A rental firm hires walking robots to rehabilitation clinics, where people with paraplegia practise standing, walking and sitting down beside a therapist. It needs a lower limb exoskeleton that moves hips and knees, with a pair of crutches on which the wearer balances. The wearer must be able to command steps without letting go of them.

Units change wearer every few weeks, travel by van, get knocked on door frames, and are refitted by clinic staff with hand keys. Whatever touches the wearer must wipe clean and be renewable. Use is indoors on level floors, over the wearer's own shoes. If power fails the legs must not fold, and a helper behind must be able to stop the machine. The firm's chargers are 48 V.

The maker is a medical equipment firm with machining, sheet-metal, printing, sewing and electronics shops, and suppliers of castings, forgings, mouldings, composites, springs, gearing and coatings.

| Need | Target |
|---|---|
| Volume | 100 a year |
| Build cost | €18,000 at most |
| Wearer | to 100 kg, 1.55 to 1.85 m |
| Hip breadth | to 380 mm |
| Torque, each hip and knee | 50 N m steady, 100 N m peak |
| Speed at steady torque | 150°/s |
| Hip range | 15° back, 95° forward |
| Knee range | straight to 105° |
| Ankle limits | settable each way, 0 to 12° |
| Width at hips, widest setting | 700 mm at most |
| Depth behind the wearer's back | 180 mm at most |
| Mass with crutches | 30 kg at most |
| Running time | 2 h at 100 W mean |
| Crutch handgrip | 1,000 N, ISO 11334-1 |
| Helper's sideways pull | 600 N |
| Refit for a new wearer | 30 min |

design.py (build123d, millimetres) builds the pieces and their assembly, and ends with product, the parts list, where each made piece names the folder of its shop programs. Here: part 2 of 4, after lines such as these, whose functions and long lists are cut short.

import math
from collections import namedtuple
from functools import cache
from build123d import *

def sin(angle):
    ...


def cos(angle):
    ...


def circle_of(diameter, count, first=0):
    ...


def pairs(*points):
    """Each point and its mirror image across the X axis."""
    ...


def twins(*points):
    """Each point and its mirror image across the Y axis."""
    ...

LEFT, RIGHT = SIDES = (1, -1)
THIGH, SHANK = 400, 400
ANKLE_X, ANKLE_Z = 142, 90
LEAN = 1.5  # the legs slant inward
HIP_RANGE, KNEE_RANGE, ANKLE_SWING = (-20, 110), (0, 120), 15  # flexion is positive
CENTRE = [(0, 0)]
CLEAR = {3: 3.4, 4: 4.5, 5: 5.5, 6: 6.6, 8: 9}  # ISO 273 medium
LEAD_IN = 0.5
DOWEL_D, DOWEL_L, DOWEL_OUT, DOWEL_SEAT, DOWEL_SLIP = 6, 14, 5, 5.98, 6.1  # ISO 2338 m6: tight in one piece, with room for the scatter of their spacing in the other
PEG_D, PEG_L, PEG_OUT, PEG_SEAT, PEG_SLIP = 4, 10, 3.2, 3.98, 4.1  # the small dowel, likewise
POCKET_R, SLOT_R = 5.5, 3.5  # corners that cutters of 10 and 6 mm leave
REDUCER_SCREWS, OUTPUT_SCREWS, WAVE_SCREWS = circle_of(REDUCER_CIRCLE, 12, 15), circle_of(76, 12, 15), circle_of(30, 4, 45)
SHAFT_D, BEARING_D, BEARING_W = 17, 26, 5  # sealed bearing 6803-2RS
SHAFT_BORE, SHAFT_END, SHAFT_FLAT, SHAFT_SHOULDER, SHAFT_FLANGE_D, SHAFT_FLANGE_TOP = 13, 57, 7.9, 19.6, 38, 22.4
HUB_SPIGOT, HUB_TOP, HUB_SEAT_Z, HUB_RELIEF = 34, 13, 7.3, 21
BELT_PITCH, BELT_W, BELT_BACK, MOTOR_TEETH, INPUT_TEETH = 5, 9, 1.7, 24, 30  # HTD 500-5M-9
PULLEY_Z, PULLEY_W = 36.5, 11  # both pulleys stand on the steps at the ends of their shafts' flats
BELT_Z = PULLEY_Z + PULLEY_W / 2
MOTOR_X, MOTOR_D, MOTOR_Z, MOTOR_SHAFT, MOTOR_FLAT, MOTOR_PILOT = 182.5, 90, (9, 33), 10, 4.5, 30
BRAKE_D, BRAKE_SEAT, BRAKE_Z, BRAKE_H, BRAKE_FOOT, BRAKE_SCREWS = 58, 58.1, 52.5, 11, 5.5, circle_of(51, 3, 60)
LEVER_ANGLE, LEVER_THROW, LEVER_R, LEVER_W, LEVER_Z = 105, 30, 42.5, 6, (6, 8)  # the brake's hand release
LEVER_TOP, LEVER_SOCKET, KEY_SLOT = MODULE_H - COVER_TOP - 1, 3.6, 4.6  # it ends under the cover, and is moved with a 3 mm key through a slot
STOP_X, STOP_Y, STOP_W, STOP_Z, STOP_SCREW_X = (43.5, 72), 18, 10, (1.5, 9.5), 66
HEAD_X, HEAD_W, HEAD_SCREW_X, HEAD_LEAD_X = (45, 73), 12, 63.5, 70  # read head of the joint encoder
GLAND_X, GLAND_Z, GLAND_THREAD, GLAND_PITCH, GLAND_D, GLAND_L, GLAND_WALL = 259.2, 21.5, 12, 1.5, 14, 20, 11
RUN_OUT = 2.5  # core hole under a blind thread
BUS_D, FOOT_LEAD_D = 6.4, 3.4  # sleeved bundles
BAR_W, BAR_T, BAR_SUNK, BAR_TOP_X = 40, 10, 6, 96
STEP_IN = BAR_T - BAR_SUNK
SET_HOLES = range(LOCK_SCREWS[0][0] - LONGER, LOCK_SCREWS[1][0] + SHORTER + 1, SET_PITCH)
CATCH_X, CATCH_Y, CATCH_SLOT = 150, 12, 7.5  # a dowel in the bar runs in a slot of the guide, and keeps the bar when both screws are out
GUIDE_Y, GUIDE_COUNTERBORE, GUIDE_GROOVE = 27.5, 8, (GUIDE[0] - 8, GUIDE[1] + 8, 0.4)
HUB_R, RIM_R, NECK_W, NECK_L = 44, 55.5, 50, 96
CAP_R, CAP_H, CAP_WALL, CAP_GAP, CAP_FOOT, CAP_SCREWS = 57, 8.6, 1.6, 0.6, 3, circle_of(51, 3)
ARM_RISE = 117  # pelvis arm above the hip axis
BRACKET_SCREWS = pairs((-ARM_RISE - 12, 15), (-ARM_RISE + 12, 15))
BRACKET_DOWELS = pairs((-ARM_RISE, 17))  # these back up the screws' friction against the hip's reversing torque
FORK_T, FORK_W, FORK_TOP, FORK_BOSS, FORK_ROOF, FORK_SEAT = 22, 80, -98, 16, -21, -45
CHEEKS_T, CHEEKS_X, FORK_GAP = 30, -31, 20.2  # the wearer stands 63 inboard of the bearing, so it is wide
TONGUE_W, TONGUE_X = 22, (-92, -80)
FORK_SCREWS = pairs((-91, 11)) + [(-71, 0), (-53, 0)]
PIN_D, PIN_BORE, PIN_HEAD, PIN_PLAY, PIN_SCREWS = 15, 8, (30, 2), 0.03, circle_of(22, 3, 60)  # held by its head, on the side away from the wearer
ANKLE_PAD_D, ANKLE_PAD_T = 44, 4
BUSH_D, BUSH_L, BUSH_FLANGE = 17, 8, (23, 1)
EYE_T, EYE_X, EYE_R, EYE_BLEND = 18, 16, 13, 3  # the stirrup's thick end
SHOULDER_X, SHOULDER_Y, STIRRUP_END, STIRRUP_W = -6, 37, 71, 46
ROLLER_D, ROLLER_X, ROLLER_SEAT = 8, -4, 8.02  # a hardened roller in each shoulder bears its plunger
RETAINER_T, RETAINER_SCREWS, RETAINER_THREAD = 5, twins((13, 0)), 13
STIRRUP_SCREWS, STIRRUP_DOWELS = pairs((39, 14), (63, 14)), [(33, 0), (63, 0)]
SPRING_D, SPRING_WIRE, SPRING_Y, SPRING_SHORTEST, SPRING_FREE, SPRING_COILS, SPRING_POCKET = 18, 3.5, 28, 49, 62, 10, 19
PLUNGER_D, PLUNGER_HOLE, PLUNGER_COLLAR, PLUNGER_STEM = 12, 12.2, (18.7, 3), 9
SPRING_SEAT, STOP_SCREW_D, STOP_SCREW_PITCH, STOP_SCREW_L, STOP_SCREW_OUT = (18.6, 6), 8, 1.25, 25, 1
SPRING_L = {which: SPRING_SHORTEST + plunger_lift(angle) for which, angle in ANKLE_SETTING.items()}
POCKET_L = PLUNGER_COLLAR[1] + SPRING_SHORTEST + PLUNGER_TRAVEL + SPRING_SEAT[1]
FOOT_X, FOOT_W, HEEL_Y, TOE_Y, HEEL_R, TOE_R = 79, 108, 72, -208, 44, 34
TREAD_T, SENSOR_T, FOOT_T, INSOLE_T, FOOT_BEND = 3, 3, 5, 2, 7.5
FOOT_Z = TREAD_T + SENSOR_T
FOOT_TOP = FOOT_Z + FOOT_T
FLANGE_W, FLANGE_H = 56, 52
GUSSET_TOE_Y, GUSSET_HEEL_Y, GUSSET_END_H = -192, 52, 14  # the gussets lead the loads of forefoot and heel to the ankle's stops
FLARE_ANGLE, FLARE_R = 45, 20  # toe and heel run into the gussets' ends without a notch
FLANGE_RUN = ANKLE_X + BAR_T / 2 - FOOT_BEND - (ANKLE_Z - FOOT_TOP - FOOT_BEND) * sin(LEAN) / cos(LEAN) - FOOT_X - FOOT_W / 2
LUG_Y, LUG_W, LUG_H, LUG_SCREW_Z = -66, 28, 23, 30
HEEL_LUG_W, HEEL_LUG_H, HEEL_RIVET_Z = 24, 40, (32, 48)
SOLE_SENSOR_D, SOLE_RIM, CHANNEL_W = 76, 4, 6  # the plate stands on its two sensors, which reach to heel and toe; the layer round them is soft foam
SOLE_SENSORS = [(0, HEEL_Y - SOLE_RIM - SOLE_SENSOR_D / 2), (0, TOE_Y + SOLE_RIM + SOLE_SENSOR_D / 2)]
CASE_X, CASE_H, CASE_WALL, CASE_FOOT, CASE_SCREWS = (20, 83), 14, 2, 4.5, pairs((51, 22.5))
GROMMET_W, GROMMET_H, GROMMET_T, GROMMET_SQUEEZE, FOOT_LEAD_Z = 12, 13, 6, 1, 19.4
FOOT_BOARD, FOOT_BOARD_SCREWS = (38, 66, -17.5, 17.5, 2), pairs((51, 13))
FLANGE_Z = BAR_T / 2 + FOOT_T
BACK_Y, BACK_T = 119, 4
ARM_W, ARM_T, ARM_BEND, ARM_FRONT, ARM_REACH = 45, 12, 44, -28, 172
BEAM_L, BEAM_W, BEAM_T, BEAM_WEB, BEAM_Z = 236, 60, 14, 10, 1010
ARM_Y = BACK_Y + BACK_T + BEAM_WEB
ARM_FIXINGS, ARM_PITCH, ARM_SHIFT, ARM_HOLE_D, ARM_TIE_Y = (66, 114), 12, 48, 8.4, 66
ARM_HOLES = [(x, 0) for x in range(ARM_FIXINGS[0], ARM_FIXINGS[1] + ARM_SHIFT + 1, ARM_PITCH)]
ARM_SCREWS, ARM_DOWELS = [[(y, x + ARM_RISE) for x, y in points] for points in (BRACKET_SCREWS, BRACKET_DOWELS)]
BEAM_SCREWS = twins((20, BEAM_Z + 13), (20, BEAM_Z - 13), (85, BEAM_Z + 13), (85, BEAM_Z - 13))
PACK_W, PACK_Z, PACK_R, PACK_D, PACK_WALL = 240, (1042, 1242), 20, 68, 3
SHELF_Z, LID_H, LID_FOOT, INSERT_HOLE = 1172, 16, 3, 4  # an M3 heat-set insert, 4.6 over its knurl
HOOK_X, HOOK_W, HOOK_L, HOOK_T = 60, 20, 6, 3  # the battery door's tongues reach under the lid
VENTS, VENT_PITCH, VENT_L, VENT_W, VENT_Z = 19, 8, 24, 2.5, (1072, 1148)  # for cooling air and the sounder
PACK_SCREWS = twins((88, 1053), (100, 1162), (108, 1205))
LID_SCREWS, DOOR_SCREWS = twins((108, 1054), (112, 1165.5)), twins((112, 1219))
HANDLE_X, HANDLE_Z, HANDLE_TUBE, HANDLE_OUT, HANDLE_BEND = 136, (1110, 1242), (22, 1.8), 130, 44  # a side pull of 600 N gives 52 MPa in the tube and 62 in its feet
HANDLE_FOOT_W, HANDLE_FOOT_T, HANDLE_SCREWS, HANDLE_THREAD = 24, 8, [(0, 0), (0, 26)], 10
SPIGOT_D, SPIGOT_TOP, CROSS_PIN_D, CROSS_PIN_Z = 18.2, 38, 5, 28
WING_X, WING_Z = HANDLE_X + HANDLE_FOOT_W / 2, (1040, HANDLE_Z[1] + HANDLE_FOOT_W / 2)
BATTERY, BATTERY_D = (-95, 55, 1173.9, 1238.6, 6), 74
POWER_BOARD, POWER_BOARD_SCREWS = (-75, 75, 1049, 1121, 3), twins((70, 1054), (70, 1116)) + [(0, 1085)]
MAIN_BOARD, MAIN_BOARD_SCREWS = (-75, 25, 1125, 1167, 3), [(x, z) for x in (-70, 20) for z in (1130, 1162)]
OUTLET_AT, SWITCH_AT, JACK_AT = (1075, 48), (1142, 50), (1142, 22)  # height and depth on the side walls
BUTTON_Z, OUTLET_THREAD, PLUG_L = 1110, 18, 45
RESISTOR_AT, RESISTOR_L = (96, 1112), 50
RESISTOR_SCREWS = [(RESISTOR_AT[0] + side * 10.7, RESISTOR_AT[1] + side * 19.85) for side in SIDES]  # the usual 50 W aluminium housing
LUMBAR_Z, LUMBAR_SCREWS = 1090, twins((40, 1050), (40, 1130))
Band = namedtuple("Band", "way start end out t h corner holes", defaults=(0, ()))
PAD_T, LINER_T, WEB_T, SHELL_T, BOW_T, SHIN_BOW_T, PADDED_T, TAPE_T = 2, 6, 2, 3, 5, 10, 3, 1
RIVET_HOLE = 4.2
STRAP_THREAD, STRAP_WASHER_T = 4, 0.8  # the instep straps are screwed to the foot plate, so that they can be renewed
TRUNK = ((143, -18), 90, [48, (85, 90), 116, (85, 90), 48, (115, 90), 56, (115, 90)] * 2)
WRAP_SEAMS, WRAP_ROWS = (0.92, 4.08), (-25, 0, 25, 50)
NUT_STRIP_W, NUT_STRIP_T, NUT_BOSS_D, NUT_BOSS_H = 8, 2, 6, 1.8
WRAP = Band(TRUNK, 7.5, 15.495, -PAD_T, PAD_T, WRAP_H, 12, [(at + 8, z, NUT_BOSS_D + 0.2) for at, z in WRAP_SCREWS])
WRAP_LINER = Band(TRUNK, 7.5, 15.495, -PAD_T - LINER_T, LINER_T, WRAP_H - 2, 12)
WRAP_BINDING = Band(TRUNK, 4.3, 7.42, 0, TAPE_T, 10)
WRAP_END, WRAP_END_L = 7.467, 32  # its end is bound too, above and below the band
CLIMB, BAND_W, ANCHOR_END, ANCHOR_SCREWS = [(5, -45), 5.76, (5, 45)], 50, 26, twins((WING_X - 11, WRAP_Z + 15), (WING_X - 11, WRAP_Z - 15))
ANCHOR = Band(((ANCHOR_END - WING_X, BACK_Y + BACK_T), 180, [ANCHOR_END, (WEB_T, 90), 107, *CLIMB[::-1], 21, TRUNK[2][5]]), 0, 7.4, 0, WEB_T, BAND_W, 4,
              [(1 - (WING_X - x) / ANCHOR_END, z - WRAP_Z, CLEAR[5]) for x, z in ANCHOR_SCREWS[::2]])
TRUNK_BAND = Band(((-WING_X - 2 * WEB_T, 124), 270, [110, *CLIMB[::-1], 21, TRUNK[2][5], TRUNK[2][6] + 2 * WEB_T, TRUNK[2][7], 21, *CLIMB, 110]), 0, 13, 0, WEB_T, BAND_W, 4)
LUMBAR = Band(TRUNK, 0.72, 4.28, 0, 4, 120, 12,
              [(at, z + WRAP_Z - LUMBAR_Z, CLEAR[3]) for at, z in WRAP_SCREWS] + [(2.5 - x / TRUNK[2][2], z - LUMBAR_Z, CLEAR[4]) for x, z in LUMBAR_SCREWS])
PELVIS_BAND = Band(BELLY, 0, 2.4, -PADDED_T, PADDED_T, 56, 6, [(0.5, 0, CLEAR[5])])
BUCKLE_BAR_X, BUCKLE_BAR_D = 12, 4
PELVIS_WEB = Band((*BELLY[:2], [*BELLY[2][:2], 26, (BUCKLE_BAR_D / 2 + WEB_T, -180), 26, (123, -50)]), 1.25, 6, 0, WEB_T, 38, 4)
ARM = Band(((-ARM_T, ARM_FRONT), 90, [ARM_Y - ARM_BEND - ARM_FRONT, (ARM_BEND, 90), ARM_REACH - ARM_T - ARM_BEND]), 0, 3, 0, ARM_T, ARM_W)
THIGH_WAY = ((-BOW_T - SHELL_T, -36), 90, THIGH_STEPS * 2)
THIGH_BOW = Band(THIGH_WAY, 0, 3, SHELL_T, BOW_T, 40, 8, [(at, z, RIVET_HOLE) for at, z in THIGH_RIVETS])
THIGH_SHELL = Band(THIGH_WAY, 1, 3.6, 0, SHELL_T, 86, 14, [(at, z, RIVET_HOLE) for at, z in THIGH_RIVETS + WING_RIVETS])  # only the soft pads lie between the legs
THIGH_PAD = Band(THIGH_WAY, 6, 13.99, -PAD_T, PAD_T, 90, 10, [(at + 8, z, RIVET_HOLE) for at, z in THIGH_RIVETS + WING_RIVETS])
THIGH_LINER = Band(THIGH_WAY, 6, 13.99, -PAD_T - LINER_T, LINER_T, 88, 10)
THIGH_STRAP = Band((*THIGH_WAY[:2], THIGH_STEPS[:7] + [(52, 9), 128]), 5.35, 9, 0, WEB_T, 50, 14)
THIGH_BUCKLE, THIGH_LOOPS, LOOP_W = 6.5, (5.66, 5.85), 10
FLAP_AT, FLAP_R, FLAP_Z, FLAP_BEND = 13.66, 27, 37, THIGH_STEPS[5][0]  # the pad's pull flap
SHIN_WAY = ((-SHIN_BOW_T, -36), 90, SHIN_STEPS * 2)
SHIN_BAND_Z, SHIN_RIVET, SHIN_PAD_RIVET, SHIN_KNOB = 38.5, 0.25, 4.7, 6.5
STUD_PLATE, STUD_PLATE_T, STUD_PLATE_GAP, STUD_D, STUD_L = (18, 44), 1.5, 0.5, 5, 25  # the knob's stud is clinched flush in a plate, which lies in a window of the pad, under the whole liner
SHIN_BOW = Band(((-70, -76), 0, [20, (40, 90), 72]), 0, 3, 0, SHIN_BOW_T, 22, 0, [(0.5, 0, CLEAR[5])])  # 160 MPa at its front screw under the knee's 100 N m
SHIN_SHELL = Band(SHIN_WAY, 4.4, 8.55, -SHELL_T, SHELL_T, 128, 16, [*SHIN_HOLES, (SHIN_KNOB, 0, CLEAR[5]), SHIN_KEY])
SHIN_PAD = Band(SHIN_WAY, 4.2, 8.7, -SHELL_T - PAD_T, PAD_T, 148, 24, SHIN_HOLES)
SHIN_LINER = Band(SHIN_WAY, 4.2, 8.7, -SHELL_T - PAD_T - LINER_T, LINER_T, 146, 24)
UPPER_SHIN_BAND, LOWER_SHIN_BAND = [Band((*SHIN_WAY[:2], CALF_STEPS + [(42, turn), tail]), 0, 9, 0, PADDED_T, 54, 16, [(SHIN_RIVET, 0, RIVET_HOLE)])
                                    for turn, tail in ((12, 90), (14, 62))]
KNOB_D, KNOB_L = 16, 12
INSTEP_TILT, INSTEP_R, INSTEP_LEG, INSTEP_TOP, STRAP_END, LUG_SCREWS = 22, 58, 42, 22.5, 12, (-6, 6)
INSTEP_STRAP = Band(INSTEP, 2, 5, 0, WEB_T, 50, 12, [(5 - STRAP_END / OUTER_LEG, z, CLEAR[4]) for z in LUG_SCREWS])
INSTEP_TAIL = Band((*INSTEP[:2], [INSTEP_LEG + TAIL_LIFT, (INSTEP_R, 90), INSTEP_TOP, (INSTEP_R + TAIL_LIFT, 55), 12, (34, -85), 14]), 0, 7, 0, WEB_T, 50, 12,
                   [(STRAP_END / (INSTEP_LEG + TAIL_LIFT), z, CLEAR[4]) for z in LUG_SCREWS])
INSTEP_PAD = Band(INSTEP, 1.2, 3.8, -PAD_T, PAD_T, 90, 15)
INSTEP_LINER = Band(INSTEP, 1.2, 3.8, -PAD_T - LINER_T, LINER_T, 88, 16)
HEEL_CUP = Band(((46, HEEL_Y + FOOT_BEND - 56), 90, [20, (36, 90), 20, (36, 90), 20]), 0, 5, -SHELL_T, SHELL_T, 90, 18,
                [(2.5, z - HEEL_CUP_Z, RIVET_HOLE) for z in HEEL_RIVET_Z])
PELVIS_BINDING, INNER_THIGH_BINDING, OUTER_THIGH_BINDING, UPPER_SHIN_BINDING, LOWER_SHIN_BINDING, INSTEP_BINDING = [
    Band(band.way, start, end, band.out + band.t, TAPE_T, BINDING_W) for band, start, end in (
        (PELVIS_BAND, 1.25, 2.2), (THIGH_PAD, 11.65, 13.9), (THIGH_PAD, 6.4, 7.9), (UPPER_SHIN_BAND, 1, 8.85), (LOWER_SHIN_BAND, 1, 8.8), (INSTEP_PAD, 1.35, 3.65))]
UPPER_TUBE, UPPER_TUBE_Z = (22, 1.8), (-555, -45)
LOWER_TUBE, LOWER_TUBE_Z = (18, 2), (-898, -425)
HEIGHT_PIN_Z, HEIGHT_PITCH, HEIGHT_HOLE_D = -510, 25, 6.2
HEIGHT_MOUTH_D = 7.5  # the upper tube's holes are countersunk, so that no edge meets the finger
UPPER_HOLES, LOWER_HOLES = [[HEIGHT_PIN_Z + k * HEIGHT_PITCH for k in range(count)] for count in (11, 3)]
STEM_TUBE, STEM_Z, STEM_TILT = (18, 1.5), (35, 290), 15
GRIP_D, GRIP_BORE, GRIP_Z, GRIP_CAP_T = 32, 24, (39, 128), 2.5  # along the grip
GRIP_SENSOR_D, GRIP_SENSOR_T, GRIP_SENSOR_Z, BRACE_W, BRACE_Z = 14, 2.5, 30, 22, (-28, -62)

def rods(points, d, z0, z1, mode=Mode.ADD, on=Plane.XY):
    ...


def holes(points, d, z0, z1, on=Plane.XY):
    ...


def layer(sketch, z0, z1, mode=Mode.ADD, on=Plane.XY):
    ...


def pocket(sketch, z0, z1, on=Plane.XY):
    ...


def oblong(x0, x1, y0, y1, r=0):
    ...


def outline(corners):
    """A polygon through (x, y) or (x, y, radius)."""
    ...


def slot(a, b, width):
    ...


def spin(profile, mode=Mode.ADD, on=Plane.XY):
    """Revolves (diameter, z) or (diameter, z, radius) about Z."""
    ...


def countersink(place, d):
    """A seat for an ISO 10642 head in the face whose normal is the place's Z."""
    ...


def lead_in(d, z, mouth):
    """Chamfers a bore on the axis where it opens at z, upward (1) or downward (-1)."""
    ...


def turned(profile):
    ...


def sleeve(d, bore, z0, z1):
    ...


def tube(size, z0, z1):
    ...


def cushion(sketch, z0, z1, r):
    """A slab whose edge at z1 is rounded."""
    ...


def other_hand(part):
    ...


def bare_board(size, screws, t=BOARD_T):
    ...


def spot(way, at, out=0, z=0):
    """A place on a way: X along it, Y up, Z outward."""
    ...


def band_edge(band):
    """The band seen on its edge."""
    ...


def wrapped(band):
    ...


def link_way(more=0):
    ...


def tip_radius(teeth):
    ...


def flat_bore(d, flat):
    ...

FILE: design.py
def make_belt():
    """The belt's back, without the teeth that lie in the pulleys' grooves"""
    slant = math.degrees(math.asin((tip_radius(INPUT_TEETH) - tip_radius(MOTOR_TEETH)) / MOTOR_X))
    with BuildPart() as p:
        with BuildSketch(Plane.XY.offset(BELT_Z - BELT_W / 2)):
            for more, mode in ((BELT_BACK, Mode.ADD), (0, Mode.SUBTRACT)):
                big, small = tip_radius(INPUT_TEETH) + more, tip_radius(MOTOR_TEETH) + more
                a, b, c, d = pairs((big * sin(slant), big * cos(slant)), (MOTOR_X + small * sin(slant), small * cos(slant)))
                with BuildLine():
                    ThreePointArc(a, (-big, 0), b)
                    Line(b, d)
                    ThreePointArc(d, (MOTOR_X + small, 0), c)
                    Line(c, a)
                make_face(mode=mode)
        extrude(amount=BELT_W)
    return p.part


def lever_arm(angle):
    return slot((0, 0), (LEVER_R * cos(angle), LEVER_R * sin(angle)), LEVER_W)


def make_brake_body():
    ends = (LEVER_ANGLE, LEVER_ANGLE + LEVER_THROW)
    with BuildPart() as p:
        spin([(24, 0), (BRAKE_D - 0.6, 0), (BRAKE_D, 0.3), (BRAKE_D, BRAKE_H - 1), (BRAKE_D - 2, BRAKE_H), (26, BRAKE_H, 2.5), (26, 3.8), (44, 3.8), (44, 1.2), (24, 1.2)])
        holes(CENTRE, 40.1, *LEVER_Z)
        for angle in ends:
            pocket(lever_arm(angle), *LEVER_Z)
        pocket(outline([(0, 0), *[(LEVER_R * cos(angle), LEVER_R * sin(angle)) for angle in ends]]), *LEVER_Z)
        holes(BRAKE_SCREWS, CLEAR[3], 0, BRAKE_H)
        holes(BRAKE_SCREWS, 6, BRAKE_FOOT, BRAKE_H)
    return p.part


def make_brake_lever():
    """Turns a cam ring that lifts the armature, and latches at both ends. A switch in the brake opens as it leaves its rest."""
    low, top = LEVER_Z[0] + 0.05, LEVER_Z[1] - 0.05
    with BuildPart() as p:
        rods(CENTRE, 40, low, top)
        layer(lever_arm(LEVER_ANGLE), low, top)
        holes(CENTRE, 28, low, top)
        rods(circle_of(2 * LEVER_R, 1, LEVER_ANGLE), LEVER_W, top, LEVER_TOP - BRAKE_Z)
        holes(circle_of(2 * LEVER_R, 1, LEVER_ANGLE), LEVER_SOCKET, top, LEVER_TOP - BRAKE_Z)
    return p.part


def make_brake_disc():
    """Its hub stands on the pulley."""
    foot = PULLEY_Z + PULLEY_W - BRAKE_Z
    with BuildPart() as p:
        rods(CENTRE, 43, 1.3, 3.7)
        rods(CENTRE, 22, foot, 4)
        pocket(flat_bore(SHAFT_D, SHAFT_FLAT), foot, 4)
    return p.part


def make_joint_encoder_head():
    with BuildPart() as p:
        layer(oblong(*HEAD_X, -HEAD_W / 2, HEAD_W / 2, 3), 3.5, STOP_Z[1])
        holes([(HEAD_SCREW_X, 0)], 3, 3.5, STOP_Z[1])
    return p.part


def make_gland(bore):
    with BuildPart() as p:
        spin([(bore + 2, -8), (GLAND_THREAD, -8), (GLAND_THREAD, 0), (GLAND_D - 1, 0), (GLAND_D - 1, 4), (GLAND_D, 4), (GLAND_D, GLAND_L, 3), (bore, GLAND_L), (bore, 4), (bore + 2, 2)])
        with BuildSketch():
            RegularPolygon(GLAND_D / 2, 6, major_radius=False)
            Circle(bore / 2 + 1, mode=Mode.SUBTRACT)
        extrude(amount=3)
    return p.part


# ================================================================ links
def link_outline(swing, arm):
    """A hub whose rim is cut away where the stop blocks pass, and the arm on it."""
    flank, far = STOP_Y + STOP_W / 2, 2 * RIM_R
    low, high = swing

    def turn(x, y, angle):
        return x * cos(angle) - y * sin(angle), x * sin(angle) + y * cos(angle)

    root = math.sqrt(HUB_R ** 2 - flank ** 2)
    with BuildSketch() as s:
        Circle(RIM_R)
        Polygon((0, 0), turn(root, -flank, low), turn(far, -flank, low), turn(far, 0, (low + high) / 2), turn(far, flank, high), turn(root, flank, high), align=None, mode=Mode.SUBTRACT)
        Circle(HUB_R)
        fillet([s.vertices().sort_by_distance(corner)[0] for corner in (turn(root, -flank, low), turn(root, flank, high))], POCKET_R)
        add(outline(arm + [(x, -y, *r) for x, y, *r in reversed(arm)]))
        neck = -math.sqrt(RIM_R ** 2 - (NECK_W / 2) ** 2)
        fillet([s.vertices().sort_by_distance(corner)[0] for corner in pairs((neck, NECK_W / 2))], POCKET_R)
    return s.sketch


def output_holes():
    """All go right through, so that a link serves the other leg when it is turned over."""
    holes(CENTRE, HUB_SPIGOT, 0, BAR_T)
    lead_in(HUB_SPIGOT, 0, -1)
    lead_in(HUB_SPIGOT, BAR_T, 1)
    holes(OUTPUT_SCREWS, CLEAR[4], 0, BAR_T)
    holes(CAP_SCREWS, 3, 0, BAR_T)
    pocket(link_way(), 0, BAR_T)


def make_hip_bracket():
    with BuildPart() as p:
        layer(link_outline((-HIP_RANGE[1], -HIP_RANGE[0]), [(-30, NECK_W / 2), (-ARM_RISE - ARM_W / 2, NECK_W / 2, 8)]), 0, BAR_T)
        output_holes()
        holes(BRACKET_SCREWS, CLEAR[6], 0, BAR_T)
        holes(BRACKET_DOWELS, DOWEL_SLIP, 0, BAR_T)
    return p.part


def make_thigh_bar():
    with BuildPart() as p:
        layer(link_outline(KNEE_RANGE, [(-30, NECK_W / 2), (20 - NECK_L, NECK_W / 2, 30), (-NECK_L, BAR_W / 2, 30), (BAR_TOP_X - THIGH, BAR_W / 2, 6)]), 0, BAR_T)
        output_holes()
        holes([(x - THIGH, 0) for x in SET_HOLES], 6, 0, BAR_T)
        holes(pairs((CATCH_X - THIGH, CATCH_Y)), PEG_SEAT, 0, BAR_T)
    return p.part


def shank_outline(top, play=0):
    """The bar ends in a tongue, which lies between the ankle's springs."""
    wide, narrow = (BAR_W + play) / 2, (TONGUE_W + play) / 2
    side = [(top, wide, 6), (TONGUE_X[0] + 2 * play, wide, 8), (TONGUE_X[1] + 2 * play, narrow, 8), (FORK_SEAT + 2 * play, narrow, 6)]
    return outline([(x, -y, r) for x, y, r in side] + side[::-1])


def make_shank_bar():
    with BuildPart() as p:
        layer(shank_outline(BAR_TOP_X - SHANK), 0, BAR_T)
        holes([(x - SHANK, 0) for x in SET_HOLES], 6, 0, BAR_T)
        holes([(CATCH_X - SHANK, CATCH_Y)], PEG_SEAT, 0, BAR_T)
        holes(FORK_SCREWS, CLEAR[5], 0, BAR_T)
    return p.part


# ================================================================ ankle and foot
SPRING_AXIS = Plane((FORK_ROOF, 0, 0), (0, 1, 0), (-1, 0, 0))


def fork_outline():
    half = FORK_W / 2
    side = [(FORK_TOP, half, 6), (-12, half, 10)]
    return outline([(x, -y, r) for x, y, r in side] + [(FORK_BOSS / sin(45), 0, FORK_BOSS)] + side[::-1])


def above_the_cheeks():
    return oblong(FORK_TOP - 10, CHEEKS_X, -FORK_W / 2 - 10, FORK_W / 2 + 10, 9)


def fork_seat():
    return shank_outline(FORK_TOP - 16, 0.1)


def make_ankle_fork():
    face, cheek = FORK_T / 2, CHEEKS_T / 2
    with BuildPart() as p:
        layer(fork_outline(), -cheek, cheek)
        for side in SIDES:
            pocket(above_the_cheeks(), *sorted((side * face, side * cheek)))
        pocket(oblong(FORK_ROOF, FORK_W, -FORK_W, FORK_W), -FORK_GAP / 2, FORK_GAP / 2)
        pocket(fork_seat(), face - BAR_T, face)
        holes(twins((SPRING_Y, 0)), SPRING_POCKET, 0, POCKET_L, SPRING_AXIS)
        holes(twins((SPRING_Y, 0)), STOP_SCREW_D, 0, FORK_ROOF - FORK_TOP, SPRING_AXIS)
        holes(RETAINER_SCREWS, 5, 0, RETAINER_THREAD, SPRING_AXIS)
        holes(RETAINER_SCREWS, 4.2, 0, RETAINER_THREAD + RUN_OUT, SPRING_AXIS)
        holes(FORK_SCREWS, 5, -face, face)
        holes(CENTRE, PIN_D, -cheek, cheek)
        holes(PIN_SCREWS, 3, 0, cheek)
        lead_in(PIN_D, cheek, 1)
    return p.part


def make_spring_retainer():
    """Keeps both plungers in the fork against their springs."""
    half = FORK_GAP / 2 - 0.3
    with BuildPart() as p:
        layer(oblong(-FORK_W / 2, FORK_W / 2, -half, half, 2), -RETAINER_T, 0)
        holes(twins((SPRING_Y, 0)), PLUNGER_HOLE, -RETAINER_T, 0)
        holes(RETAINER_SCREWS, CLEAR[5], -RETAINER_T, 0)
    return p.part


PLUNGER_TIP, PLUNGER_END = FORK_ROOF - ROLLER_X + ROLLER_D / 2, PLUNGER_COLLAR[1] + SPRING_SHORTEST - STOP_SCREW_OUT
PLUNGER_PROFILE = [(PLUNGER_D - 0.6, PLUNGER_TIP), (PLUNGER_D, PLUNGER_TIP + 0.3), (PLUNGER_D, 0), (PLUNGER_COLLAR[0], 0), PLUNGER_COLLAR,
                   (PLUNGER_STEM, PLUNGER_COLLAR[1]), (PLUNGER_STEM, PLUNGER_END - 0.5), (PLUNGER_STEM - 1, PLUNGER_END)]
SEAT_PROFILE = [(SPRING_SEAT[0], 0), (SPRING_SEAT[0], SPRING_SEAT[1] - LEAD_IN), (SPRING_SEAT[0] - 2 * LEAD_IN, SPRING_SEAT[1])]


def make_spring_plunger():
    """A flat nose for the stirrup's roller, a collar for the spring, and a stem that meets the stop screw."""
    return turned([(0, PLUNGER_TIP), *PLUNGER_PROFILE, (0, PLUNGER_END)])


def make_spring_seat():
    """Bonded on the end of the stop screw, so that the two turn as one."""
    return turned([(STOP_SCREW_D, 0), *SEAT_PROFILE, (STOP_SCREW_D, SPRING_SEAT[1])])


def stirrup_outline():
    side = [(SHOULDER_X, SHOULDER_Y, 4), (4, SHOULDER_Y, 6), (14, STIRRUP_W / 2, 12), (STIRRUP_END, STIRRUP_W / 2, 5)]
    with BuildSketch() as s:
        add(outline([(x, -y, r) for x, y, r in side] + side[::-1]))
        Circle(EYE_R)
        fillet([v for v in s.vertices() if math.isclose(v.X, SHOULDER_X) and abs(v.Y) < EYE_R], 9)
    return s.sketch


def below_the_eye():
    return oblong(EYE_X, STIRRUP_END + 12, -STIRRUP_W / 2 - 12, STIRRUP_W / 2 + 12, 9)


def make_stirrup():
    with BuildPart() as p:
        layer(stirrup_outline(), -EYE_T / 2, EYE_T / 2)
        holes(CENTRE, BUSH_D, -EYE_T, EYE_T)
        for side in SIDES:
            add(cushion(below_the_eye(), side * EYE_T, side * BAR_T / 2, EYE_BLEND), mode=Mode.SUBTRACT)
            lead_in(BUSH_D, side * EYE_T / 2, side)
        holes(STIRRUP_SCREWS, 5, -BAR_T, BAR_T)
        holes(STIRRUP_DOWELS, DOWEL_SEAT, -BAR_T, BAR_T)
        holes(pairs((ROLLER_X, SPRING_Y)), ROLLER_SEAT, -EYE_T, EYE_T)
    return p.part


PIN_END, PIN_TOP = 0.3 - CHEEKS_T / 2, CHEEKS_T / 2 + PIN_HEAD[1]
PIN_PROFILE = [(PIN_D - 1, PIN_END), (PIN_D - PIN_PLAY, PIN_END + 0.5), (PIN_D - PIN_PLAY, CHEEKS_T / 2), (PIN_HEAD[0], CHEEKS_T / 2), (PIN_HEAD[0], PIN_TOP)]


def make_ankle_pin():
    with BuildPart() as p:
        spin([(PIN_BORE, PIN_END), *PIN_PROFILE, (PIN_BORE, PIN_TOP)])
        holes(PIN_SCREWS, CLEAR[3], CHEEKS_T / 2, PIN_TOP)
        for x, y in PIN_SCREWS:
            countersink(Pos(x, y, PIN_TOP), 3)
    return p.part


def make_ankle_pad():
    """Covers the fork's inner cheek and the end of the pin, beside the ankle bone."""
    with BuildPart() as p:
        layer(fork_outline(), -ANKLE_PAD_T, 0)
        rods(CENTRE, ANKLE_PAD_D, -ANKLE_PAD_T, 0, Mode.INTERSECT)
    return p.part


def ankle_spring(which):
    """Front and rear take the same spring, set to two lengths."""
    return sleeve(SPRING_D, SPRING_D - 2 * SPRING_WIRE, 0, SPRING_L[which])


def make_rear_ankle_spring():
    return ankle_spring("rear")


def make_front_ankle_spring():
    return ankle_spring("front")


def make_ankle_bush():
    return turned([(PIN_D, -BUSH_L), (BUSH_D, -BUSH_L), (BUSH_D, 0), (BUSH_FLANGE[0], 0), BUSH_FLANGE, (PIN_D, BUSH_FLANGE[1])])


def sole_outline(inset=0):
    x, heel, toe = FOOT_W / 2 - inset, HEEL_Y - inset, TOE_Y + inset
    return outline([(-x, toe, TOE_R - inset), (x, toe, TOE_R - inset), (x, heel, HEEL_R - inset), (-x, heel, HEEL_R - inset)])


def foot_plate_outline(side):
    """The sole, flared from the rounds of toe and heel to the ends of the flange's bend."""
    def end(y, r, gusset_y):
        corner = FOOT_W / 2 - r + r * sin(FLARE_ANGLE / 2) / cos(FLARE_ANGLE / 2)
        flare = abs(y - gusset_y) * cos(FLARE_ANGLE) / sin(FLARE_ANGLE)
        return [(-FOOT_W / 2, y, r), (corner, y, r), (corner + flare, gusset_y, FLARE_R), (FOOT_W / 2 + FLANGE_RUN, gusset_y)]

    corners = end(TOE_Y, TOE_R, GUSSET_TOE_Y) + end(HEEL_Y, HEEL_R, GUSSET_HEEL_Y)[::-1]
    return outline([(side * x, *rest) for x, *rest in corners[::side]])


# Tabs of the left foot plate: root on its edge, the way it points, flat run, bend, top corners (across, up from the bend), holes (likewise, and diameter)
Tab = namedtuple("Tab", "root heading run angle top holes")
BEND_TOP = FOOT_TOP + FOOT_BEND
FLANGE_ROOT_X = (ANKLE_Z - BEND_TOP + (FOOT_BEND - BAR_T / 2) * sin(LEAN)) / cos(LEAN)
STRAP_HOLES = [(LUG_Y + s * cos(INSTEP_TILT), LUG_SCREW_Z - BEND_TOP + s * sin(INSTEP_TILT)) for s in LUG_SCREWS]
STRAP_LUG = Tab((-FOOT_W / 2, LUG_Y), 180, 0, 90, twins((-LUG_W / 2, LUG_H)), [(y - LUG_Y, up, STRAP_THREAD) for y, up in STRAP_HOLES])
HEEL_LUG = Tab((0, HEEL_Y), 90, 0, 90, twins((-HEEL_LUG_W / 2, HEEL_LUG_H)), [(0, z - BEND_TOP, RIVET_HOLE) for z in HEEL_RIVET_Z])
FLANGE = Tab((FOOT_W / 2, 0), 0, FLANGE_RUN, 90 - LEAN, [(-GUSSET_HEEL_Y, GUSSET_END_H), *twins((-FLANGE_W / 2, FLANGE_H)), (-GUSSET_TOE_Y, GUSSET_END_H)],
             [(-y, up, STRAP_THREAD) for y, up in STRAP_HOLES] + [(y, FLANGE_ROOT_X - x, CLEAR[5]) for x, y in STIRRUP_SCREWS])
FOOT_TABS = [FLANGE, STRAP_LUG, HEEL_LUG]
ANKLE_ON_FOOT = Plane((ANKLE_X - FOOT_X, 0, ANKLE_Z), (-sin(LEAN), 0, -cos(LEAN)), (cos(LEAN), 0, -sin(LEAN)))


def tab_way(tab):
    """A tab's way to the end of its bend, and the upright plane that it lies in."""
    return ((-1, 0), 0, [1 + tab.run, (FOOT_BEND, tab.angle)]), Plane(Pos(*tab.root, FOOT_TOP) * Rot(0, 0, tab.heading) * Rot(90, 0, 0))


def on_tab(tab, up, out, across):
    way, plane = tab_way(tab)
    return plane.location * spot(way, 2, out, across) * Pos(up, 0)


@cache
def make_left_foot_plate():
    with BuildPart() as p:
        layer(foot_plate_outline(LEFT), FOOT_Z, FOOT_TOP)
        for tab in FOOT_TABS:
            way, plane = tab_way(tab)
            first, last = tab.top[0][0], tab.top[-1][0]
            layer(band_edge(Band(way, 0, 2, 0, FOOT_T, last - first)), first, last, on=plane)
            layer(outline([(0, first), *[(up, across, FOOT_BEND) for across, up in tab.top], (0, last)]), 0, FOOT_T, on=Plane(on_tab(tab, 0, 0, 0)))
            for across, up, d in tab.holes:
                holes(CENTRE, d, -1, FOOT_T + 1, Plane(on_tab(tab, up, 0, across)))
        holes(CASE_SCREWS + FOOT_BOARD_SCREWS, 3, 0, FLANGE_Z + 1, ANKLE_ON_FOOT)
        holes(STIRRUP_DOWELS, DOWEL_SLIP, 0, FLANGE_Z + 1, ANKLE_ON_FOOT)
    return p.part


def make_right_foot_plate():
    return other_hand(make_left_foot_plate())


TREAD_REACH = ANKLE_X - FOOT_X + FLANGE_Z + CASE_H - 2
SOLE_RISER = (TREAD_REACH - 7, 0)
SOLE_JUNCTION, SOLE_FORK, SOLE_EDGE = (0, -36), (26, -24), (52, -12)


def tread_outline():
    """The sole, and a tab that closes the foot case from below."""
    with BuildSketch() as s:
        add(sole_outline())
        add(oblong(0, TREAD_REACH, -FLANGE_W / 2, FLANGE_W / 2, 5))
    return s.sketch


def make_tread():
    with BuildPart() as p:
        layer(tread_outline(), -TREAD_T / 2, TREAD_T / 2)
    return p.part


def make_sensor_layer():
    with BuildPart() as p:
        layer(tread_outline(), -SENSOR_T / 2, SENSOR_T / 2)
        holes(SOLE_SENSORS, SOLE_SENSOR_D + 2, -SENSOR_T, SENSOR_T)
        heel, ball = SOLE_SENSORS
        for a, b in ((heel, ball), (SOLE_JUNCTION, SOLE_RISER)):
            pocket(slot(a, b, CHANNEL_W), -SENSOR_T, SENSOR_T)
        pocket(outline([(0, -56), SOLE_FORK, (0, -12)]), -SENSOR_T, SENSOR_T)
    return p.part


def make_insole():
    with BuildPart() as p:
        layer(sole_outline(2), 0, INSOLE_T)
    return p.part


GROMMET_X = CASE_X[0] + CASE_WALL


def make_lead_grommet():
    """The plugged lead is laid in through the slit, which the foot case presses shut."""
    with BuildPart() as p:
        layer(oblong(-GROMMET_W / 2, GROMMET_W / 2, FLANGE_Z, FLANGE_Z + GROMMET_H, 0.5), 0, GROMMET_T)
        holes([(0, FOOT_LEAD_Z)], FOOT_LEAD_D, 0, GROMMET_T)
        pocket(oblong(0, GROMMET_W, FOOT_LEAD_Z - 0.15, FOOT_LEAD_Z + 0.15), 0, GROMMET_T)
    return p.part


def make_foot_case():
    top, half = FLANGE_Z + CASE_H, FLANGE_W / 2
    with BuildPart() as p:
        add(cushion(oblong(CASE_X[0], CASE_X[1] + 10, -half, half, 5), FLANGE_Z, top, 4))
        add(cushion(oblong(CASE_X[0] + CASE_WALL, CASE_X[1] + 10, CASE_WALL - half, half - CASE_WALL, 3), FLANGE_Z, top - CASE_WALL, 2), mode=Mode.SUBTRACT)
        pocket(oblong(CASE_X[1], CASE_X[1] + 20, -FLANGE_W, FLANGE_W), FLANGE_Z, top)
        rods(CASE_SCREWS, 8.6, FLANGE_Z, top - 1.5)
        holes(CASE_SCREWS, 6.2, FLANGE_Z + CASE_FOOT, top)
        holes(CASE_SCREWS, 3.6, FLANGE_Z, top)
        pocket(oblong(GROMMET_X, GROMMET_X + GROMMET_T + 0.3, -GROMMET_W / 2 - 0.3, GROMMET_W / 2 + 0.3), FLANGE_Z, FLANGE_Z + GROMMET_H - GROMMET_SQUEEZE)
        pocket(slot((0, 0), (0, FOOT_LEAD_Z), FOOT_LEAD_D + 1), CASE_X[0], GROMMET_X, Plane.YZ)  # open to the rim, so that the case lifts off the lead
    return p.part


def make_foot_board():
    return bare_board(FOOT_BOARD, FOOT_BOARD_SCREWS)


# ================================================================ where the joints lie
def ankle_at(side):
    return Pos(side * ANKLE_X, 0, ANKLE_Z) * Rot(0, side * LEAN, 0) * Plane((0, 0, 0), (0, 0, -1), (side, 0, 0)).location


ANKLES = [ankle_at(side) for side in SIDES]
KNEES = [at * Pos(-SHANK, 0, FORK_T / 2 - BAR_SUNK) for at in ANKLES]
HIPS = [at * Pos(-THIGH, 0, STEP_IN) for at in KNEES]
BACK = Plane((0, BACK_Y + BACK_T, 0), (-1, 0, 0), (0, 1, 0)).location


def level(joints, x, z):
    """A place on each leg with X outward and Y rearward; on the right it is upside down, so that both legs take the same piece."""
    return [at * Plane((x, 0, z), (0, 0, 1), (-side, 0, 0)).location for at, side in zip(joints, SIDES)]


ARMS = level(HIPS, -ARM_RISE, 0)
ARM_BACK = Plane((0, ARM_Y + ARM_T, 0), (-1, 0, 0), (0, 1, 0))
WIDTH_SCREWS = [arm * ARM_BACK.location * Pos(x, 0) for arm in ARMS for x in ARM_FIXINGS]
WIDTH_HOLES = [tuple((BACK.inverse() * at).position)[:2] for at in WIDTH_SCREWS]


# ================================================================ pelvis and back unit
def make_pelvis_arm():
    with BuildPart() as p:
        add(wrapped(ARM))
        holes(ARM_SCREWS, 6, -ARM_T, 0, Plane.YZ)
        holes(ARM_DOWELS, DOWEL_SEAT, -ARM_T, 0, Plane.YZ)
        holes(CENTRE, 5, -ARM_T, 0, Plane.YZ)
        holes(ARM_HOLES, ARM_HOLE_D, -ARM_T, 0, ARM_BACK)
    return p.part


def arm_groove():
    """Falls away to both sides by the legs' lean."""
    (x, z), half, reach = WIDTH_HOLES[-1], ARM_W / 2 + 0.15, BEAM_L / 2 + 10
    peak, drop = z + x * sin(LEAN), reach * sin(LEAN)
    return outline([(-reach, peak - drop - half), (0, peak - half, 100), (reach, peak - drop - half),
                    (reach, peak - drop + half), (0, peak + half, 100), (-reach, peak - drop + half)])


def make_pelvis_beam():
    with BuildPart() as p:
        layer(oblong(-BEAM_L / 2, BEAM_L / 2, BEAM_Z - BEAM_W / 2, BEAM_Z + BEAM_W / 2, 3), 0, BEAM_T)
        pocket(arm_groove(), BEAM_WEB, BEAM_T)
        holes(WIDTH_HOLES, 8, 0, BEAM_T)
        holes(BEAM_SCREWS, 5, 0, BEAM_T)
    return p.part


HANDLE_FIXINGS = twins(*[(HANDLE_X, z + way * y) for z, way in zip(HANDLE_Z, (1, -1)) for _, y in HANDLE_SCREWS])


def make_back_plate():
    side = [(PACK_W / 2, BEAM_Z - BEAM_W / 2, 5), (PACK_W / 2, WING_Z[0], 6), (WING_X, WING_Z[0], 4), (WING_X, WING_Z[1], HANDLE_FOOT_W / 2),
            (PACK_W / 2 - 5, WING_Z[1], 20), (PACK_W / 2 - 25, PACK_Z[1], 20)]
    with BuildPart() as p:
        layer(outline(side + [(-x, y, r) for x, y, r in reversed(side)]), -BACK_T, 0)
        holes(BEAM_SCREWS, CLEAR[5], -BACK_T, 0)
        holes(WIDTH_HOLES, 10, -BACK_T, 0)
        holes(HANDLE_FIXINGS, CLEAR[6], -BACK_T, 0)
        holes(ANCHOR_SCREWS, 5, -BACK_T, 0)
        holes(PACK_SCREWS + LUMBAR_SCREWS, 4, -BACK_T, 0)
        holes(POWER_BOARD_SCREWS + MAIN_BOARD_SCREWS + RESISTOR_SCREWS, 3, -BACK_T, 0)
    return p.part


def pack_outline(inset=0):
    return oblong(inset - PACK_W / 2, PACK_W / 2 - inset, PACK_Z[0] + inset, PACK_Z[1] - inset, PACK_R - inset)


def side_wall(side, at):
    """A place on the back case's wall at the wearer's left or right, Z outward."""
    return Plane((-side * PACK_W / 2, *at), (0, 0, 1), (-side, 0, 0))

def make_back_case():
    inner = PACK_W / 2 - PACK_WALL
    with BuildPart() as p:
        layer(pack_outline(), 0, PACK_D)
        pocket(pack_outline(PACK_WALL), 0, PACK_D)
        layer(oblong(-inner, inner, SHELF_Z - PACK_WALL / 2, SHELF_Z + PACK_WALL / 2), 0, PACK_D)
        pocket(oblong(74, 98, SHELF_Z - PACK_WALL, SHELF_Z + PACK_WALL), PACK_D - 36, PACK_D)  # way for the battery lead
        layer(oblong(BATTERY[0] - 0.4 - PACK_WALL, BATTERY[0] - 0.4, SHELF_Z, PACK_Z[1] - 1), 0, PACK_D)  # battery rails
        layer(oblong(BATTERY[1] + 0.4, BATTERY[1] + 0.4 + PACK_WALL, SHELF_Z, PACK_Z[1] - 1), 0, 30)
        for x, z in PACK_SCREWS:
            layer(oblong(x - 10, x + 10, z - 10, z + 10, 4), 0, 4)
        for x, z in LID_SCREWS + DOOR_SCREWS:
            layer(oblong(x - 5.5, x + 5.5, z - 5.5, z + 5.5), 0, PACK_D)
        holes(PACK_SCREWS, CLEAR[4] + 0.3, 0, 4)
        holes(LID_SCREWS + DOOR_SCREWS, INSERT_HOLE, PACK_D - 9, PACK_D)
        for side, at, d in ((LEFT, OUTLET_AT, OUTLET_THREAD), (RIGHT, OUTLET_AT, OUTLET_THREAD), (LEFT, SWITCH_AT, 16), (LEFT, JACK_AT, 8)):
            holes(CENTRE, d + 0.4, -PACK_WALL, 0, side_wall(side, at))
    return p.part


def back_cover(z0, z1, screws, ribs):
    """The part of the back case's domed cover between two heights. A rib is its two heights and the depth where it begins."""
    with BuildPart() as p:
        skin = cushion(pack_outline(), 0, LID_H, LID_H - 2)
        add(skin)
        add(cushion(pack_outline(PACK_WALL), 0, LID_H - PACK_WALL, LID_H - 2 - PACK_WALL), mode=Mode.SUBTRACT)
        for low, high, depth in ribs:
            layer(oblong(-PACK_W / 2, PACK_W / 2, low, high), depth, LID_H)
        for x, z in screws:
            layer(slot((x, z), (x + math.copysign(12, x), z), 10.6), 0, LID_H)
        add(skin, mode=Mode.INTERSECT)
        layer(oblong(-PACK_W, PACK_W, z0, z1), 0, LID_H, Mode.INTERSECT)
        holes(screws, 6.6, LID_FOOT, LID_H)
        holes(screws, 3.8, 0, LID_H)
    return p.part


def make_back_lid():
    roof = LID_H - PACK_WALL
    ribs = [(z - PACK_WALL, z, 0) for z in (SHELF_Z, BUTTON_Z + 22, BUTTON_Z - 19)]  # the two by the stop button take the blow of a palm
    with BuildPart() as p:
        add(back_cover(PACK_Z[0], SHELF_Z - 0.2, LID_SCREWS, ribs))
        with BuildSketch():
            with Locations(*[(0, z) for z in VENT_Z]), GridLocations(VENT_PITCH, 0, VENTS, 1):
                SlotOverall(VENT_L, VENT_W, rotation=90)
        extrude(amount=LID_H, mode=Mode.SUBTRACT)
        holes([(0, BUTTON_Z)], 16.4, 0, LID_H)
        for x in (HOOK_X, -HOOK_X):
            pocket(oblong(x - HOOK_W / 2 - 0.5, x + HOOK_W / 2 + 0.5, SHELF_Z - HOOK_L, SHELF_Z), roof - HOOK_T - 1, roof)
    return p.part


def make_battery_door():
    roof, edge = LID_H - PACK_WALL, SHELF_Z + 0.2
    low = roof - HOOK_T - 0.3
    with BuildPart() as p:
        add(back_cover(edge, PACK_Z[1], DOOR_SCREWS, [(SHELF_Z, SHELF_Z + 2 * PACK_WALL, low - 1)]))
        for x in (HOOK_X, -HOOK_X):
            layer(outline([(edge, low), (edge, low + HOOK_T), (edge - HOOK_L + 2, low + HOOK_T), (edge - HOOK_L, low + HOOK_T - 1), (edge - HOOK_L, low)]),
                  x - HOOK_W / 2, x + HOOK_W / 2, on=Plane.YZ)
    return p.part


def make_helper_handle():
    span, (d, wall) = HANDLE_Z[1] - HANDLE_Z[0], HANDLE_TUBE
    with BuildPart() as p:
        with BuildLine():
            FilletPolyline((0, 0, HANDLE_FOOT_T), (0, 0, HANDLE_OUT), (0, span, HANDLE_OUT), (0, span, HANDLE_FOOT_T), radius=HANDLE_BEND)
        with BuildSketch(Plane.XY.offset(HANDLE_FOOT_T)):
            Circle(d / 2)
            Circle(d / 2 - wall, mode=Mode.SUBTRACT)
        sweep()
        holes([(0, CROSS_PIN_Z)], CROSS_PIN_D, -span - d, d, Plane.XZ)
    return p.part


def handle_foot_outline():
    return slot(*HANDLE_SCREWS, HANDLE_FOOT_W)


def make_handle_foot():
    """The handle's tube is bonded and pinned on its spigot."""
    with BuildPart() as p:
        layer(handle_foot_outline(), 0, HANDLE_FOOT_T)
        rods(CENTRE, SPIGOT_D, HANDLE_FOOT_T, SPIGOT_TOP)
        chamfer(p.edges().group_by(Axis.Z)[-1], LEAD_IN)
        holes(HANDLE_SCREWS, 6, 0, HANDLE_THREAD)
        holes(CENTRE, 5, 0, HANDLE_THREAD + 2 * RUN_OUT)
        holes([(0, CROSS_PIN_Z)], CROSS_PIN_D, -SPIGOT_D, SPIGOT_D, Plane.XZ)
    return p.part


def make_braking_resistor():
    (x, y), half = RESISTOR_AT, RESISTOR_L / 2
    with BuildPart() as p:
        add(cushion(oblong(x - 7.3, x + 7.3, y - half, y + half), 0, 15, 2))
        for u, v in RESISTOR_SCREWS:
            layer(oblong(u - 4, u + 4, v - 5, v + 5), 0, 2.5)
        holes(RESISTOR_SCREWS, 3.2, 0, 2.5)
    return p.part


def make_leg_socket():
    """A push-pull socket of size 3B."""
    return turned([(0, -23), (15, -23), (15, -15), (OUTLET_THREAD, -15), (OUTLET_THREAD, 0), (22, 0), (22, 1.2), (20.4, 2), (15, 2), (15, -13), (0, -13)])


def make_leg_plug():
    return turned([(0, -13), (14, -13), (15, -12.5), (15, 2), (18, 2), (18, 30), (16, 30), (16, 39), (10, PLUG_L), (0, PLUG_L)])


BATTERY_SOCKET = Plane((BATTERY[1], 1215, 48), (0, 0, 1), (1, 0, 0))


def make_battery():
    with BuildPart() as p:
        add(cushion(oblong(*BATTERY), 0, BATTERY_D, 3))
        pocket(oblong(-8, 8, -4.3, 4.3), -2, 0, BATTERY_SOCKET)  # XT60
    return p.part


BATTERY_PAD, BATTERY_PAD_T = (BATTERY[0] + 50, BATTERY[1] - 50, BATTERY[2] + 15, BATTERY[3] - 20, 5), 8  # squeezed by 1


def make_battery_pad():
    with BuildPart() as p:
        layer(oblong(*BATTERY_PAD), 0, BATTERY_PAD_T)
    return p.part


def make_power_board():
    return bare_board(POWER_BOARD, POWER_BOARD_SCREWS)


def make_main_board():
    return bare_board(MAIN_BOARD, MAIN_BOARD_SCREWS)


def make_stop_button():
    return turned([(0, -28), (15, -28), (15, -10), (16, -10), (16, 0), (22, 0), (22, 4), (14, 4), (14, 10), (30, 10), (30, 20, 5), (0, 20)])


def make_power_switch():
    return turned([(0, -24), (15, -24), (15, -10), (16, -10), (16, 0), (19, 0), (18, 2), (13, 2), (13, 3), (0, 3)])


def make_charge_socket():
    return turned([(0, -13), (6.5, -13), (6.5, -8), (8, -8), (8, 0), (10, 0), (10, 2), (5.6, 2), (5.6, -8), (0, -8)])


# ================================================================ what holds the wearer
LUMBAR_SEATS = [Pos(x, BACK_Y - LUMBAR.t, z - LUMBAR_Z) * Rot(90, 0, 0) for x, z in LUMBAR_SCREWS]


def make_lumbar_shell():
    with BuildPart() as p:
        add(wrapped(LUMBAR))
        for place in LUMBAR_SEATS:
            countersink(place, 4)
    return p.part


def bow_screws(band):
    return [Pos(-band.t, y, 0) * Rot(0, -90, 0) for y in (GUIDE_Y, -GUIDE_Y)]


def bow(band):
    with BuildPart() as p:
        add(wrapped(band))
        for place in bow_screws(band):
            holes(CENTRE, CLEAR[5], -band.t, 0, Plane(place))
    return p.part


def make_thigh_bow():
    return bow(THIGH_BOW)


def make_shin_bow():
    ends = [spot(SHIN_BOW.way, at, out).position for at in (SHIN_BOW.start, SHIN_BOW.end) for out in (0, SHIN_BOW_T)]
    with BuildPart() as p:
        add(bow(SHIN_BOW))
        fillet([p.edges().filter_by(Axis.Z).sort_by_distance(end)[0] for end in ends], 3)
    return p.part


def thigh_pad(side):
    """The pull flap hangs down on both legs."""
    with BuildPart() as p:
        layer(band_edge(THIGH_PAD._replace(start=math.floor(FLAP_AT))), -THIGH_PAD.h, THIGH_PAD.h)
        for out in (1, -FLAP_R):
            with BuildSketch(Plane(spot(THIGH_WAY, FLAP_AT, out, -side * FLAP_Z))):
                Ellipse(FLAP_R * (FLAP_BEND + out) / (FLAP_BEND + 2), FLAP_R)
        loft(mode=Mode.INTERSECT)
        add(wrapped(THIGH_PAD))
    return p.part


def make_left_thigh_pad():
    return thigh_pad(LEFT)


def make_right_thigh_pad():
    return thigh_pad(RIGHT)


def make_torso_wrap():
    return wrapped(WRAP)


def nut_strip_outline(more=0):
    x, over = NUT_STRIP_W / 2 + more, 5 + more
    return oblong(-x, x, WRAP_ROWS[0] - over, WRAP_ROWS[-1] + over, 3 + more)


def make_nut_strip():
    rows = [(0, z) for z in WRAP_ROWS]
    with BuildPart() as p:
        layer(nut_strip_outline(), -NUT_STRIP_T, 0)
        rods(rows, NUT_BOSS_D, 0, NUT_BOSS_H)
        holes(rows, 3, -NUT_STRIP_T, NUT_BOSS_H)
    return p.part


def make_torso_liner():
    """Whole on the wearer's side, with a recess behind for each nut strip."""
    with BuildPart() as p:
        add(wrapped(WRAP_LINER))
        for at in WRAP_SEAMS:
            pocket(nut_strip_outline(0.5), -NUT_STRIP_T, 1, Plane(spot(TRUNK, at, -PAD_T)))
    return p.part


def make_wrap_binding():
    return wrapped(WRAP_BINDING)


def make_wrap_end_binding():
    with BuildPart() as p:
        layer(oblong(-WRAP_BINDING.h / 2, WRAP_BINDING.h / 2, -WRAP_END_L / 2, WRAP_END_L / 2), 0, TAPE_T)
    return p.part


def make_pelvis_binding():
    return wrapped(PELVIS_BINDING)


def make_inner_thigh_binding():
    return wrapped(INNER_THIGH_BINDING)


def make_outer_thigh_binding():
    return wrapped(OUTER_THIGH_BINDING)


def make_upper_shin_binding():
    return wrapped(UPPER_SHIN_BINDING)


def make_lower_shin_binding():
    return wrapped(LOWER_SHIN_BINDING)


def make_instep_binding():
    return wrapped(INSTEP_BINDING)


def make_anchor_strap():
    return wrapped(ANCHOR)


def make_strap_loop():
    with BuildPart() as p:
        layer(oblong(-LOOP_W / 2, LOOP_W / 2, -THIGH_STRAP.h / 2, THIGH_STRAP.h / 2), 0, WEB_T)
    return p.part


def make_torso_band():
    return wrapped(TRUNK_BAND)


def make_pelvis_band():
    return wrapped(PELVIS_BAND)


def make_pelvis_webbing():
    return wrapped(PELVIS_WEB)


def make_thigh_shell():
    return wrapped(THIGH_SHELL)


def make_thigh_liner():
    return wrapped(THIGH_LINER)


def make_thigh_strap():
    return wrapped(THIGH_STRAP)


def make_shin_shell():
    return wrapped(SHIN_SHELL)


def stud_plate_outline(more=0):
    x, y = [size / 2 + more for size in STUD_PLATE]
    return oblong(-x, x, -y, y, 6 + more)


def make_stud_plate():
    with BuildPart() as p:
        layer(stud_plate_outline(), 0, STUD_PLATE_T)
        holes(CENTRE, STUD_D, 0, STUD_PLATE_T)
    return p.part


def make_shin_pad():
    with BuildPart() as p:
        add(wrapped(SHIN_PAD))
        pocket(stud_plate_outline(STUD_PLATE_GAP), -1, PAD_T + 1, Plane(spot(SHIN_WAY, SHIN_KNOB, SHIN_PAD.out)))
    return p.part


def make_shin_liner():
    return wrapped(SHIN_LINER)


def make_upper_shin_band():
    return wrapped(UPPER_SHIN_BAND)


def make_lower_shin_band():
    return wrapped(LOWER_SHIN_BAND)


def make_instep_strap():
    return wrapped(INSTEP_STRAP)


def make_instep_tail():
    return wrapped(INSTEP_TAIL)


def make_instep_pad():
    return wrapped(INSTEP_PAD)


def make_instep_liner():
    return wrapped(INSTEP_LINER)


def make_heel_cup():
    return wrapped(HEEL_CUP)


KNOB_PROFILE = [(KNOB_D, 0), (KNOB_D, KNOB_L - 1.5), (KNOB_D - 3, KNOB_L)]


def make_shin_knob():
    return turned([(5, 0), *KNOB_PROFILE, (5, KNOB_L)])


def make_cam_buckle():
    """A flat cam buckle for 50 mm webbing."""
    with BuildPart() as p:
        add(cushion(oblong(-10, 10, -30, 30, 3), 0, 5, 1))
        pocket(oblong(-10, 10, -25.2, 25.2), 0, WEB_T - 0.2)
        pocket(oblong(-5, 2, -25.2, 25.2), 0, 5)
    return p.part


def make_pelvis_buckle():
    """A side-release buckle with a ladder lock in each half."""
    half, top = PELVIS_WEB.h / 2 + 1, 2 * WEB_T + BUCKLE_BAR_D
    with BuildPart() as p:
        add(cushion(oblong(-21, 21, -half - 4, half + 4, 4), -1, top + 2, 2))
        for x in (-21, 7):
            pocket(oblong(x, x + 14, -half, half), -1, top - 0.3)
        for x in (-17, 7):
            pocket(oblong(x, x + 10, -half, half), -1, top + 2)
        rods(twins((BUCKLE_BAR_X, top / 2)), BUCKLE_BAR_D + 0.2, -half, half, on=Plane.XZ)
        pocket(oblong(-0.5, 0.5, -2 * half, 2 * half), top + 1, top + 2)
    return p.part


# ================================================================ crutch
GRIP_AXIS = Plane.XZ
STEM_AXIS = Plane(Rot(-STEM_TILT, 0, 0))


def height_mouths(side):
    return [Plane((side * UPPER_TUBE[0] / 2, 0, z), z_dir=(side, 0, 0)).location for z in UPPER_HOLES]


def make_upper_tube():
    with BuildPart() as p:
        add(tube(UPPER_TUBE, *UPPER_TUBE_Z))
        holes([(0, z) for z in UPPER_HOLES], HEIGHT_HOLE_D, -20, 20, Plane.YZ)
        for place in height_mouths(LEFT) + height_mouths(RIGHT):
            spin([(0, 0), (HEIGHT_MOUTH_D, 0), (0, -HEIGHT_MOUTH_D / 2)], Mode.SUBTRACT, Plane(place))
    return p.part


def make_lower_tube():
    with BuildPart() as p:
        add(tube(LOWER_TUBE, *LOWER_TUBE_Z))
        holes([(0, z) for z in LOWER_HOLES], HEIGHT_HOLE_D, -20, 20, Plane.YZ)
    return p.part


def make_stem_tube():
    return tube(STEM_TUBE, *STEM_Z)


def junction_brace():
    """Leads the hand's load from under the force sensor into the shaft."""
    mouth, (top, foot) = 2.5 - GRIP_Z[0], BRACE_Z
    with BuildPart() as p:
        layer(outline([(0, 0), (mouth, 0), (mouth, top, 12), (-8, foot), (0, foot)]), -BRACE_W / 2, BRACE_W / 2, on=Plane.YZ)
        fillet([e for e in p.edges().filter_by(Axis.X, reverse=True) if e.center().Y < -10 and e.center().Z < -1], 4)
    return p.part
